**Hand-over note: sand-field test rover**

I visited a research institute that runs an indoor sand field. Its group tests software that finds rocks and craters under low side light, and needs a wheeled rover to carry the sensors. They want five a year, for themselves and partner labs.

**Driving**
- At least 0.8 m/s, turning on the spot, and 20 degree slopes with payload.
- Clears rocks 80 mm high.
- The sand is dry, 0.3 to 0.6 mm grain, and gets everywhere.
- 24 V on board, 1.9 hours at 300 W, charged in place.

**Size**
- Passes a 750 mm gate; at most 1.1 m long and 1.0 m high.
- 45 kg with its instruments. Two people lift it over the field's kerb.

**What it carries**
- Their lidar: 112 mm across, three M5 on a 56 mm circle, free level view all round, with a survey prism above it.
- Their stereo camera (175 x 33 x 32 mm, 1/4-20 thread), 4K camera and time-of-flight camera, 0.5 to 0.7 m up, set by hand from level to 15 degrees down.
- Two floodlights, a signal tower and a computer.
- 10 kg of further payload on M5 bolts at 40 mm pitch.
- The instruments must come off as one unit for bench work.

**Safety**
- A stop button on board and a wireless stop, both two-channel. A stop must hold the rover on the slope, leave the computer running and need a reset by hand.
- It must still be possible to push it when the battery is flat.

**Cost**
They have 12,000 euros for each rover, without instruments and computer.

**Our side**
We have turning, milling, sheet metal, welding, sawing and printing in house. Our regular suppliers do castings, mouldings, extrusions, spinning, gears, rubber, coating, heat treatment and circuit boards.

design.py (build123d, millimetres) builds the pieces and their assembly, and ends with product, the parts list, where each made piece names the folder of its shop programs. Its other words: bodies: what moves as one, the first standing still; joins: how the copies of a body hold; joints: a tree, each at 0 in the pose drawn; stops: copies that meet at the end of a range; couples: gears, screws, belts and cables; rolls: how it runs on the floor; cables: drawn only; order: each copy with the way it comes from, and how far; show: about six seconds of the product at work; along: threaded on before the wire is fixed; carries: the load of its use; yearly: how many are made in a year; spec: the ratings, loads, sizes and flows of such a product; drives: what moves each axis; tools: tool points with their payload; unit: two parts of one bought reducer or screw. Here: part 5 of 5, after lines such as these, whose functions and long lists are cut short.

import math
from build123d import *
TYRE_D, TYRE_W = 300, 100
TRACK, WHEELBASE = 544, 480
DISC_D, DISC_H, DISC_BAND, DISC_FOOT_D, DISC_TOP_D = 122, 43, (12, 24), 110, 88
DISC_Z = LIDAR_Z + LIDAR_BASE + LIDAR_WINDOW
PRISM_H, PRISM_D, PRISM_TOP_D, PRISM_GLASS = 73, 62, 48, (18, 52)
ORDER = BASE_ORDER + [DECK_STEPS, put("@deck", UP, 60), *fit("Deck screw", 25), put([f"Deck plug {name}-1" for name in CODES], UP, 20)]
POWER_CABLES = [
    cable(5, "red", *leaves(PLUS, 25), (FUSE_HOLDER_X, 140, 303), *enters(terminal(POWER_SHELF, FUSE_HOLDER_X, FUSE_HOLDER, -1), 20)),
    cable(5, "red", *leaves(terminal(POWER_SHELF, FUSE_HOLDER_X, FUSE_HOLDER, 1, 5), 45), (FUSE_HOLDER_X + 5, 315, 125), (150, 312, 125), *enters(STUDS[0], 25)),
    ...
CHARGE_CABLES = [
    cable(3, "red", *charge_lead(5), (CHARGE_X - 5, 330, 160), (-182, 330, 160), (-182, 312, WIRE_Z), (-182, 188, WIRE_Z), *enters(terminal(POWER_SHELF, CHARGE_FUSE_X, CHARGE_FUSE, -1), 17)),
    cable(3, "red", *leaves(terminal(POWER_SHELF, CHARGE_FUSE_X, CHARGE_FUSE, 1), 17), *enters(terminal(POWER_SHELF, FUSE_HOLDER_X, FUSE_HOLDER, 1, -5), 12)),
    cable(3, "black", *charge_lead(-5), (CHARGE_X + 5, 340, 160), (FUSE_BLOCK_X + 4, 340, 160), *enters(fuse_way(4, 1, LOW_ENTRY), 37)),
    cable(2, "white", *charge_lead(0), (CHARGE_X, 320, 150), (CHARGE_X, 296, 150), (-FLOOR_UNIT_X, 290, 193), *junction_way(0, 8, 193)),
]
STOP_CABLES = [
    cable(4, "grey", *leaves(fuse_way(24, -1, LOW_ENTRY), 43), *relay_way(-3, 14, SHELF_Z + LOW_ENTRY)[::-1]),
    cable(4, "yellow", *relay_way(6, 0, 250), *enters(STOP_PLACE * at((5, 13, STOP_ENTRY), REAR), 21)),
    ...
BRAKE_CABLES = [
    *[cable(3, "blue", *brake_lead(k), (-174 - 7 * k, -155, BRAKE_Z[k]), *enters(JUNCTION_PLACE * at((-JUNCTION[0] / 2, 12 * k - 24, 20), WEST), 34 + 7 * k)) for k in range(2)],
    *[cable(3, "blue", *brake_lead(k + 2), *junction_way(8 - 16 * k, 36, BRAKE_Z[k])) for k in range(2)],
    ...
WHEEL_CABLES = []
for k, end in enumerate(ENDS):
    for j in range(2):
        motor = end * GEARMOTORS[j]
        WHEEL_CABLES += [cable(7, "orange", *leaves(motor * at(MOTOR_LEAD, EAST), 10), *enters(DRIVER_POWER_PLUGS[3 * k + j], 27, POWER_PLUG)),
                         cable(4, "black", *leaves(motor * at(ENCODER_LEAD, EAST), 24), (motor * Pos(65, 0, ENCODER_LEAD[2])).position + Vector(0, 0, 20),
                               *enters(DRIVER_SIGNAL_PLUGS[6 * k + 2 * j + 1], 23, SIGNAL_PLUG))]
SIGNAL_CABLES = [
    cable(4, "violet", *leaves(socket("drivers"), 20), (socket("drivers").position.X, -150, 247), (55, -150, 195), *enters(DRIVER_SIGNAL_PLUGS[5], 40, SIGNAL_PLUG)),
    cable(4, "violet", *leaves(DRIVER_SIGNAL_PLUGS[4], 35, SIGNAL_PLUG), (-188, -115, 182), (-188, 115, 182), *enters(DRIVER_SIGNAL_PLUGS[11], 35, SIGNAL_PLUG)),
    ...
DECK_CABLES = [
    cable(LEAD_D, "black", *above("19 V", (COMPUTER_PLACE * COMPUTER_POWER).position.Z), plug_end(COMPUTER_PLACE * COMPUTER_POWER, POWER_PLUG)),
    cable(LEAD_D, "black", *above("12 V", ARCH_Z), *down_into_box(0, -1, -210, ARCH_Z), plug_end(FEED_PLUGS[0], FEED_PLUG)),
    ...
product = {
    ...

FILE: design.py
    # Supply rails
    #   24 V battery, 50 A: plus through the main fuse and the main switch; minus to terminals 1 to 4 of the rail
    #   Charge, 10 A: the socket's plus through its 15 A fuse to the main fuse's output, ahead of the main switch, and its minus to the fuse block's bar:
    #     the rover charges with its key out and all else dead. The charger's plug ties the third contact to minus, and that holds the contactor's switch off
    #   24 V drive, 44 A peak: through the contactor to terminal 5, which is bridged to the three fused ways. Two 25 A fuses feed the drivers on 6 mm2 pairs
    #     and 30 A plugs; they limit their draw to 22 A each and each motor to 12 A (8 A rated). A 10 A fuse feeds the shunt regulator on a 1.5 mm2 pair.
    #     That clamps this rail when the battery is cut off from it; if its switch sticks, its thermal cut-out opens within about 20 s
    #   24 V payload, 10 A: from the contactor's input on 6 mm2 through the low-voltage cut-off to the fuse block: 7.5 A for the 19 V converter,
    #     3 A for each of the others, 5 A for the control board and 3 A for the safety relay, the wireless stop and the brakes.
    #     The board parks the rover at 24 V and has the computer shut down; at 23 V the cut-off drops every load, and with them the contactor
    #   30 V release, 1 A: the release battery (25 V under this load) feeds only the brake release, for 1.5 hours in all
    #   19 V, 6 A: computer, which feeds the stereo and 4K cameras by USB and the router by Ethernet
    #   12 V, 3 A: lidar interface, lidar (13 W) and, on a lead of its own, the depth module (8 W), which feeds and times both emitters
    #   5 V, 3 A: radio receiver, whose aerial stands above the deck, outside the metal tub
    # Each wheel: motor (3 x 1.5 mm2, Hall and thermistor leads, orange) and encoder (6 cores, black) to their own plugs on that end's driver;
    #   brake (24 V 0.25 A, blue) to the junction box
    # Control board: CAN to the front driver, on to the rear one, and to the computer; serial lines to inertial unit and radio;
    #   switched outputs on the payload cable to both floodlights and the three tiers; the minus sides of the contactor's coil and of the brakes
    # Stop circuit (yellow): stop button and wireless stop lie in series in each of the safety relay's two channels, and a short between cores trips it too.
    #   Its three contacts break the plus sides of the contactor's coil, the drivers' torque-off inputs and the brakes, which close whatever the drive rail does.
    #   It comes in again only by the reset button (Push button-1), with the contactor's mirror contact closed; the board reads its state
    # Brake release (Push button-2): while it is held, it changes both poles of the four brakes over from relay and board to the release battery,
    #   by way of the junction box. The rover can then be pushed with its pack flat, its key out or any fuse blown
    # Wireless stop: its supply and contacts on the coiled cable, its status to the router on the thin one
    # Five plugs part the deck from the tub. Each has its own coding key and number of contacts, and enters no other socket:
    #   19 V: 1 plus, 2 minus. 12 V: 1 plus, 2 minus, 3 screen. Payload: 1 and 2 plus 24 V, 3 and 4 floodlights, 5 to 7 red, amber and green
    #   CAN: 1 high, 2 low, 3 ground, 4 screen. Wireless stop: 1 plus 24 V, 2 minus, 3 and 4 first channel, 5 and 6 second channel
    "cables": POWER_CABLES + CHARGE_CABLES + STOP_CABLES + BRAKE_CABLES + WHEEL_CABLES + SIGNAL_CABLES + DECK_CABLES,
    "order": ORDER,
    "show": [{"light": True, "seconds": 0.5}, {"move": {"roll": 1200}, "seconds": 2.8}, {"move": {"roll": 1200}, "seconds": 0.6},
             {"move": {"roll": 400}, "seconds": 1.8}, {"move": {"stop button": 5}, "seconds": 0.3}],
    "spec": {"grams": 45000,
             "size": [TRACK + TYRE_W, None, DISC_Z + DISC_H + PRISM_H], "volts": 24, "watts": 300, "run_hours": 1.9},
}
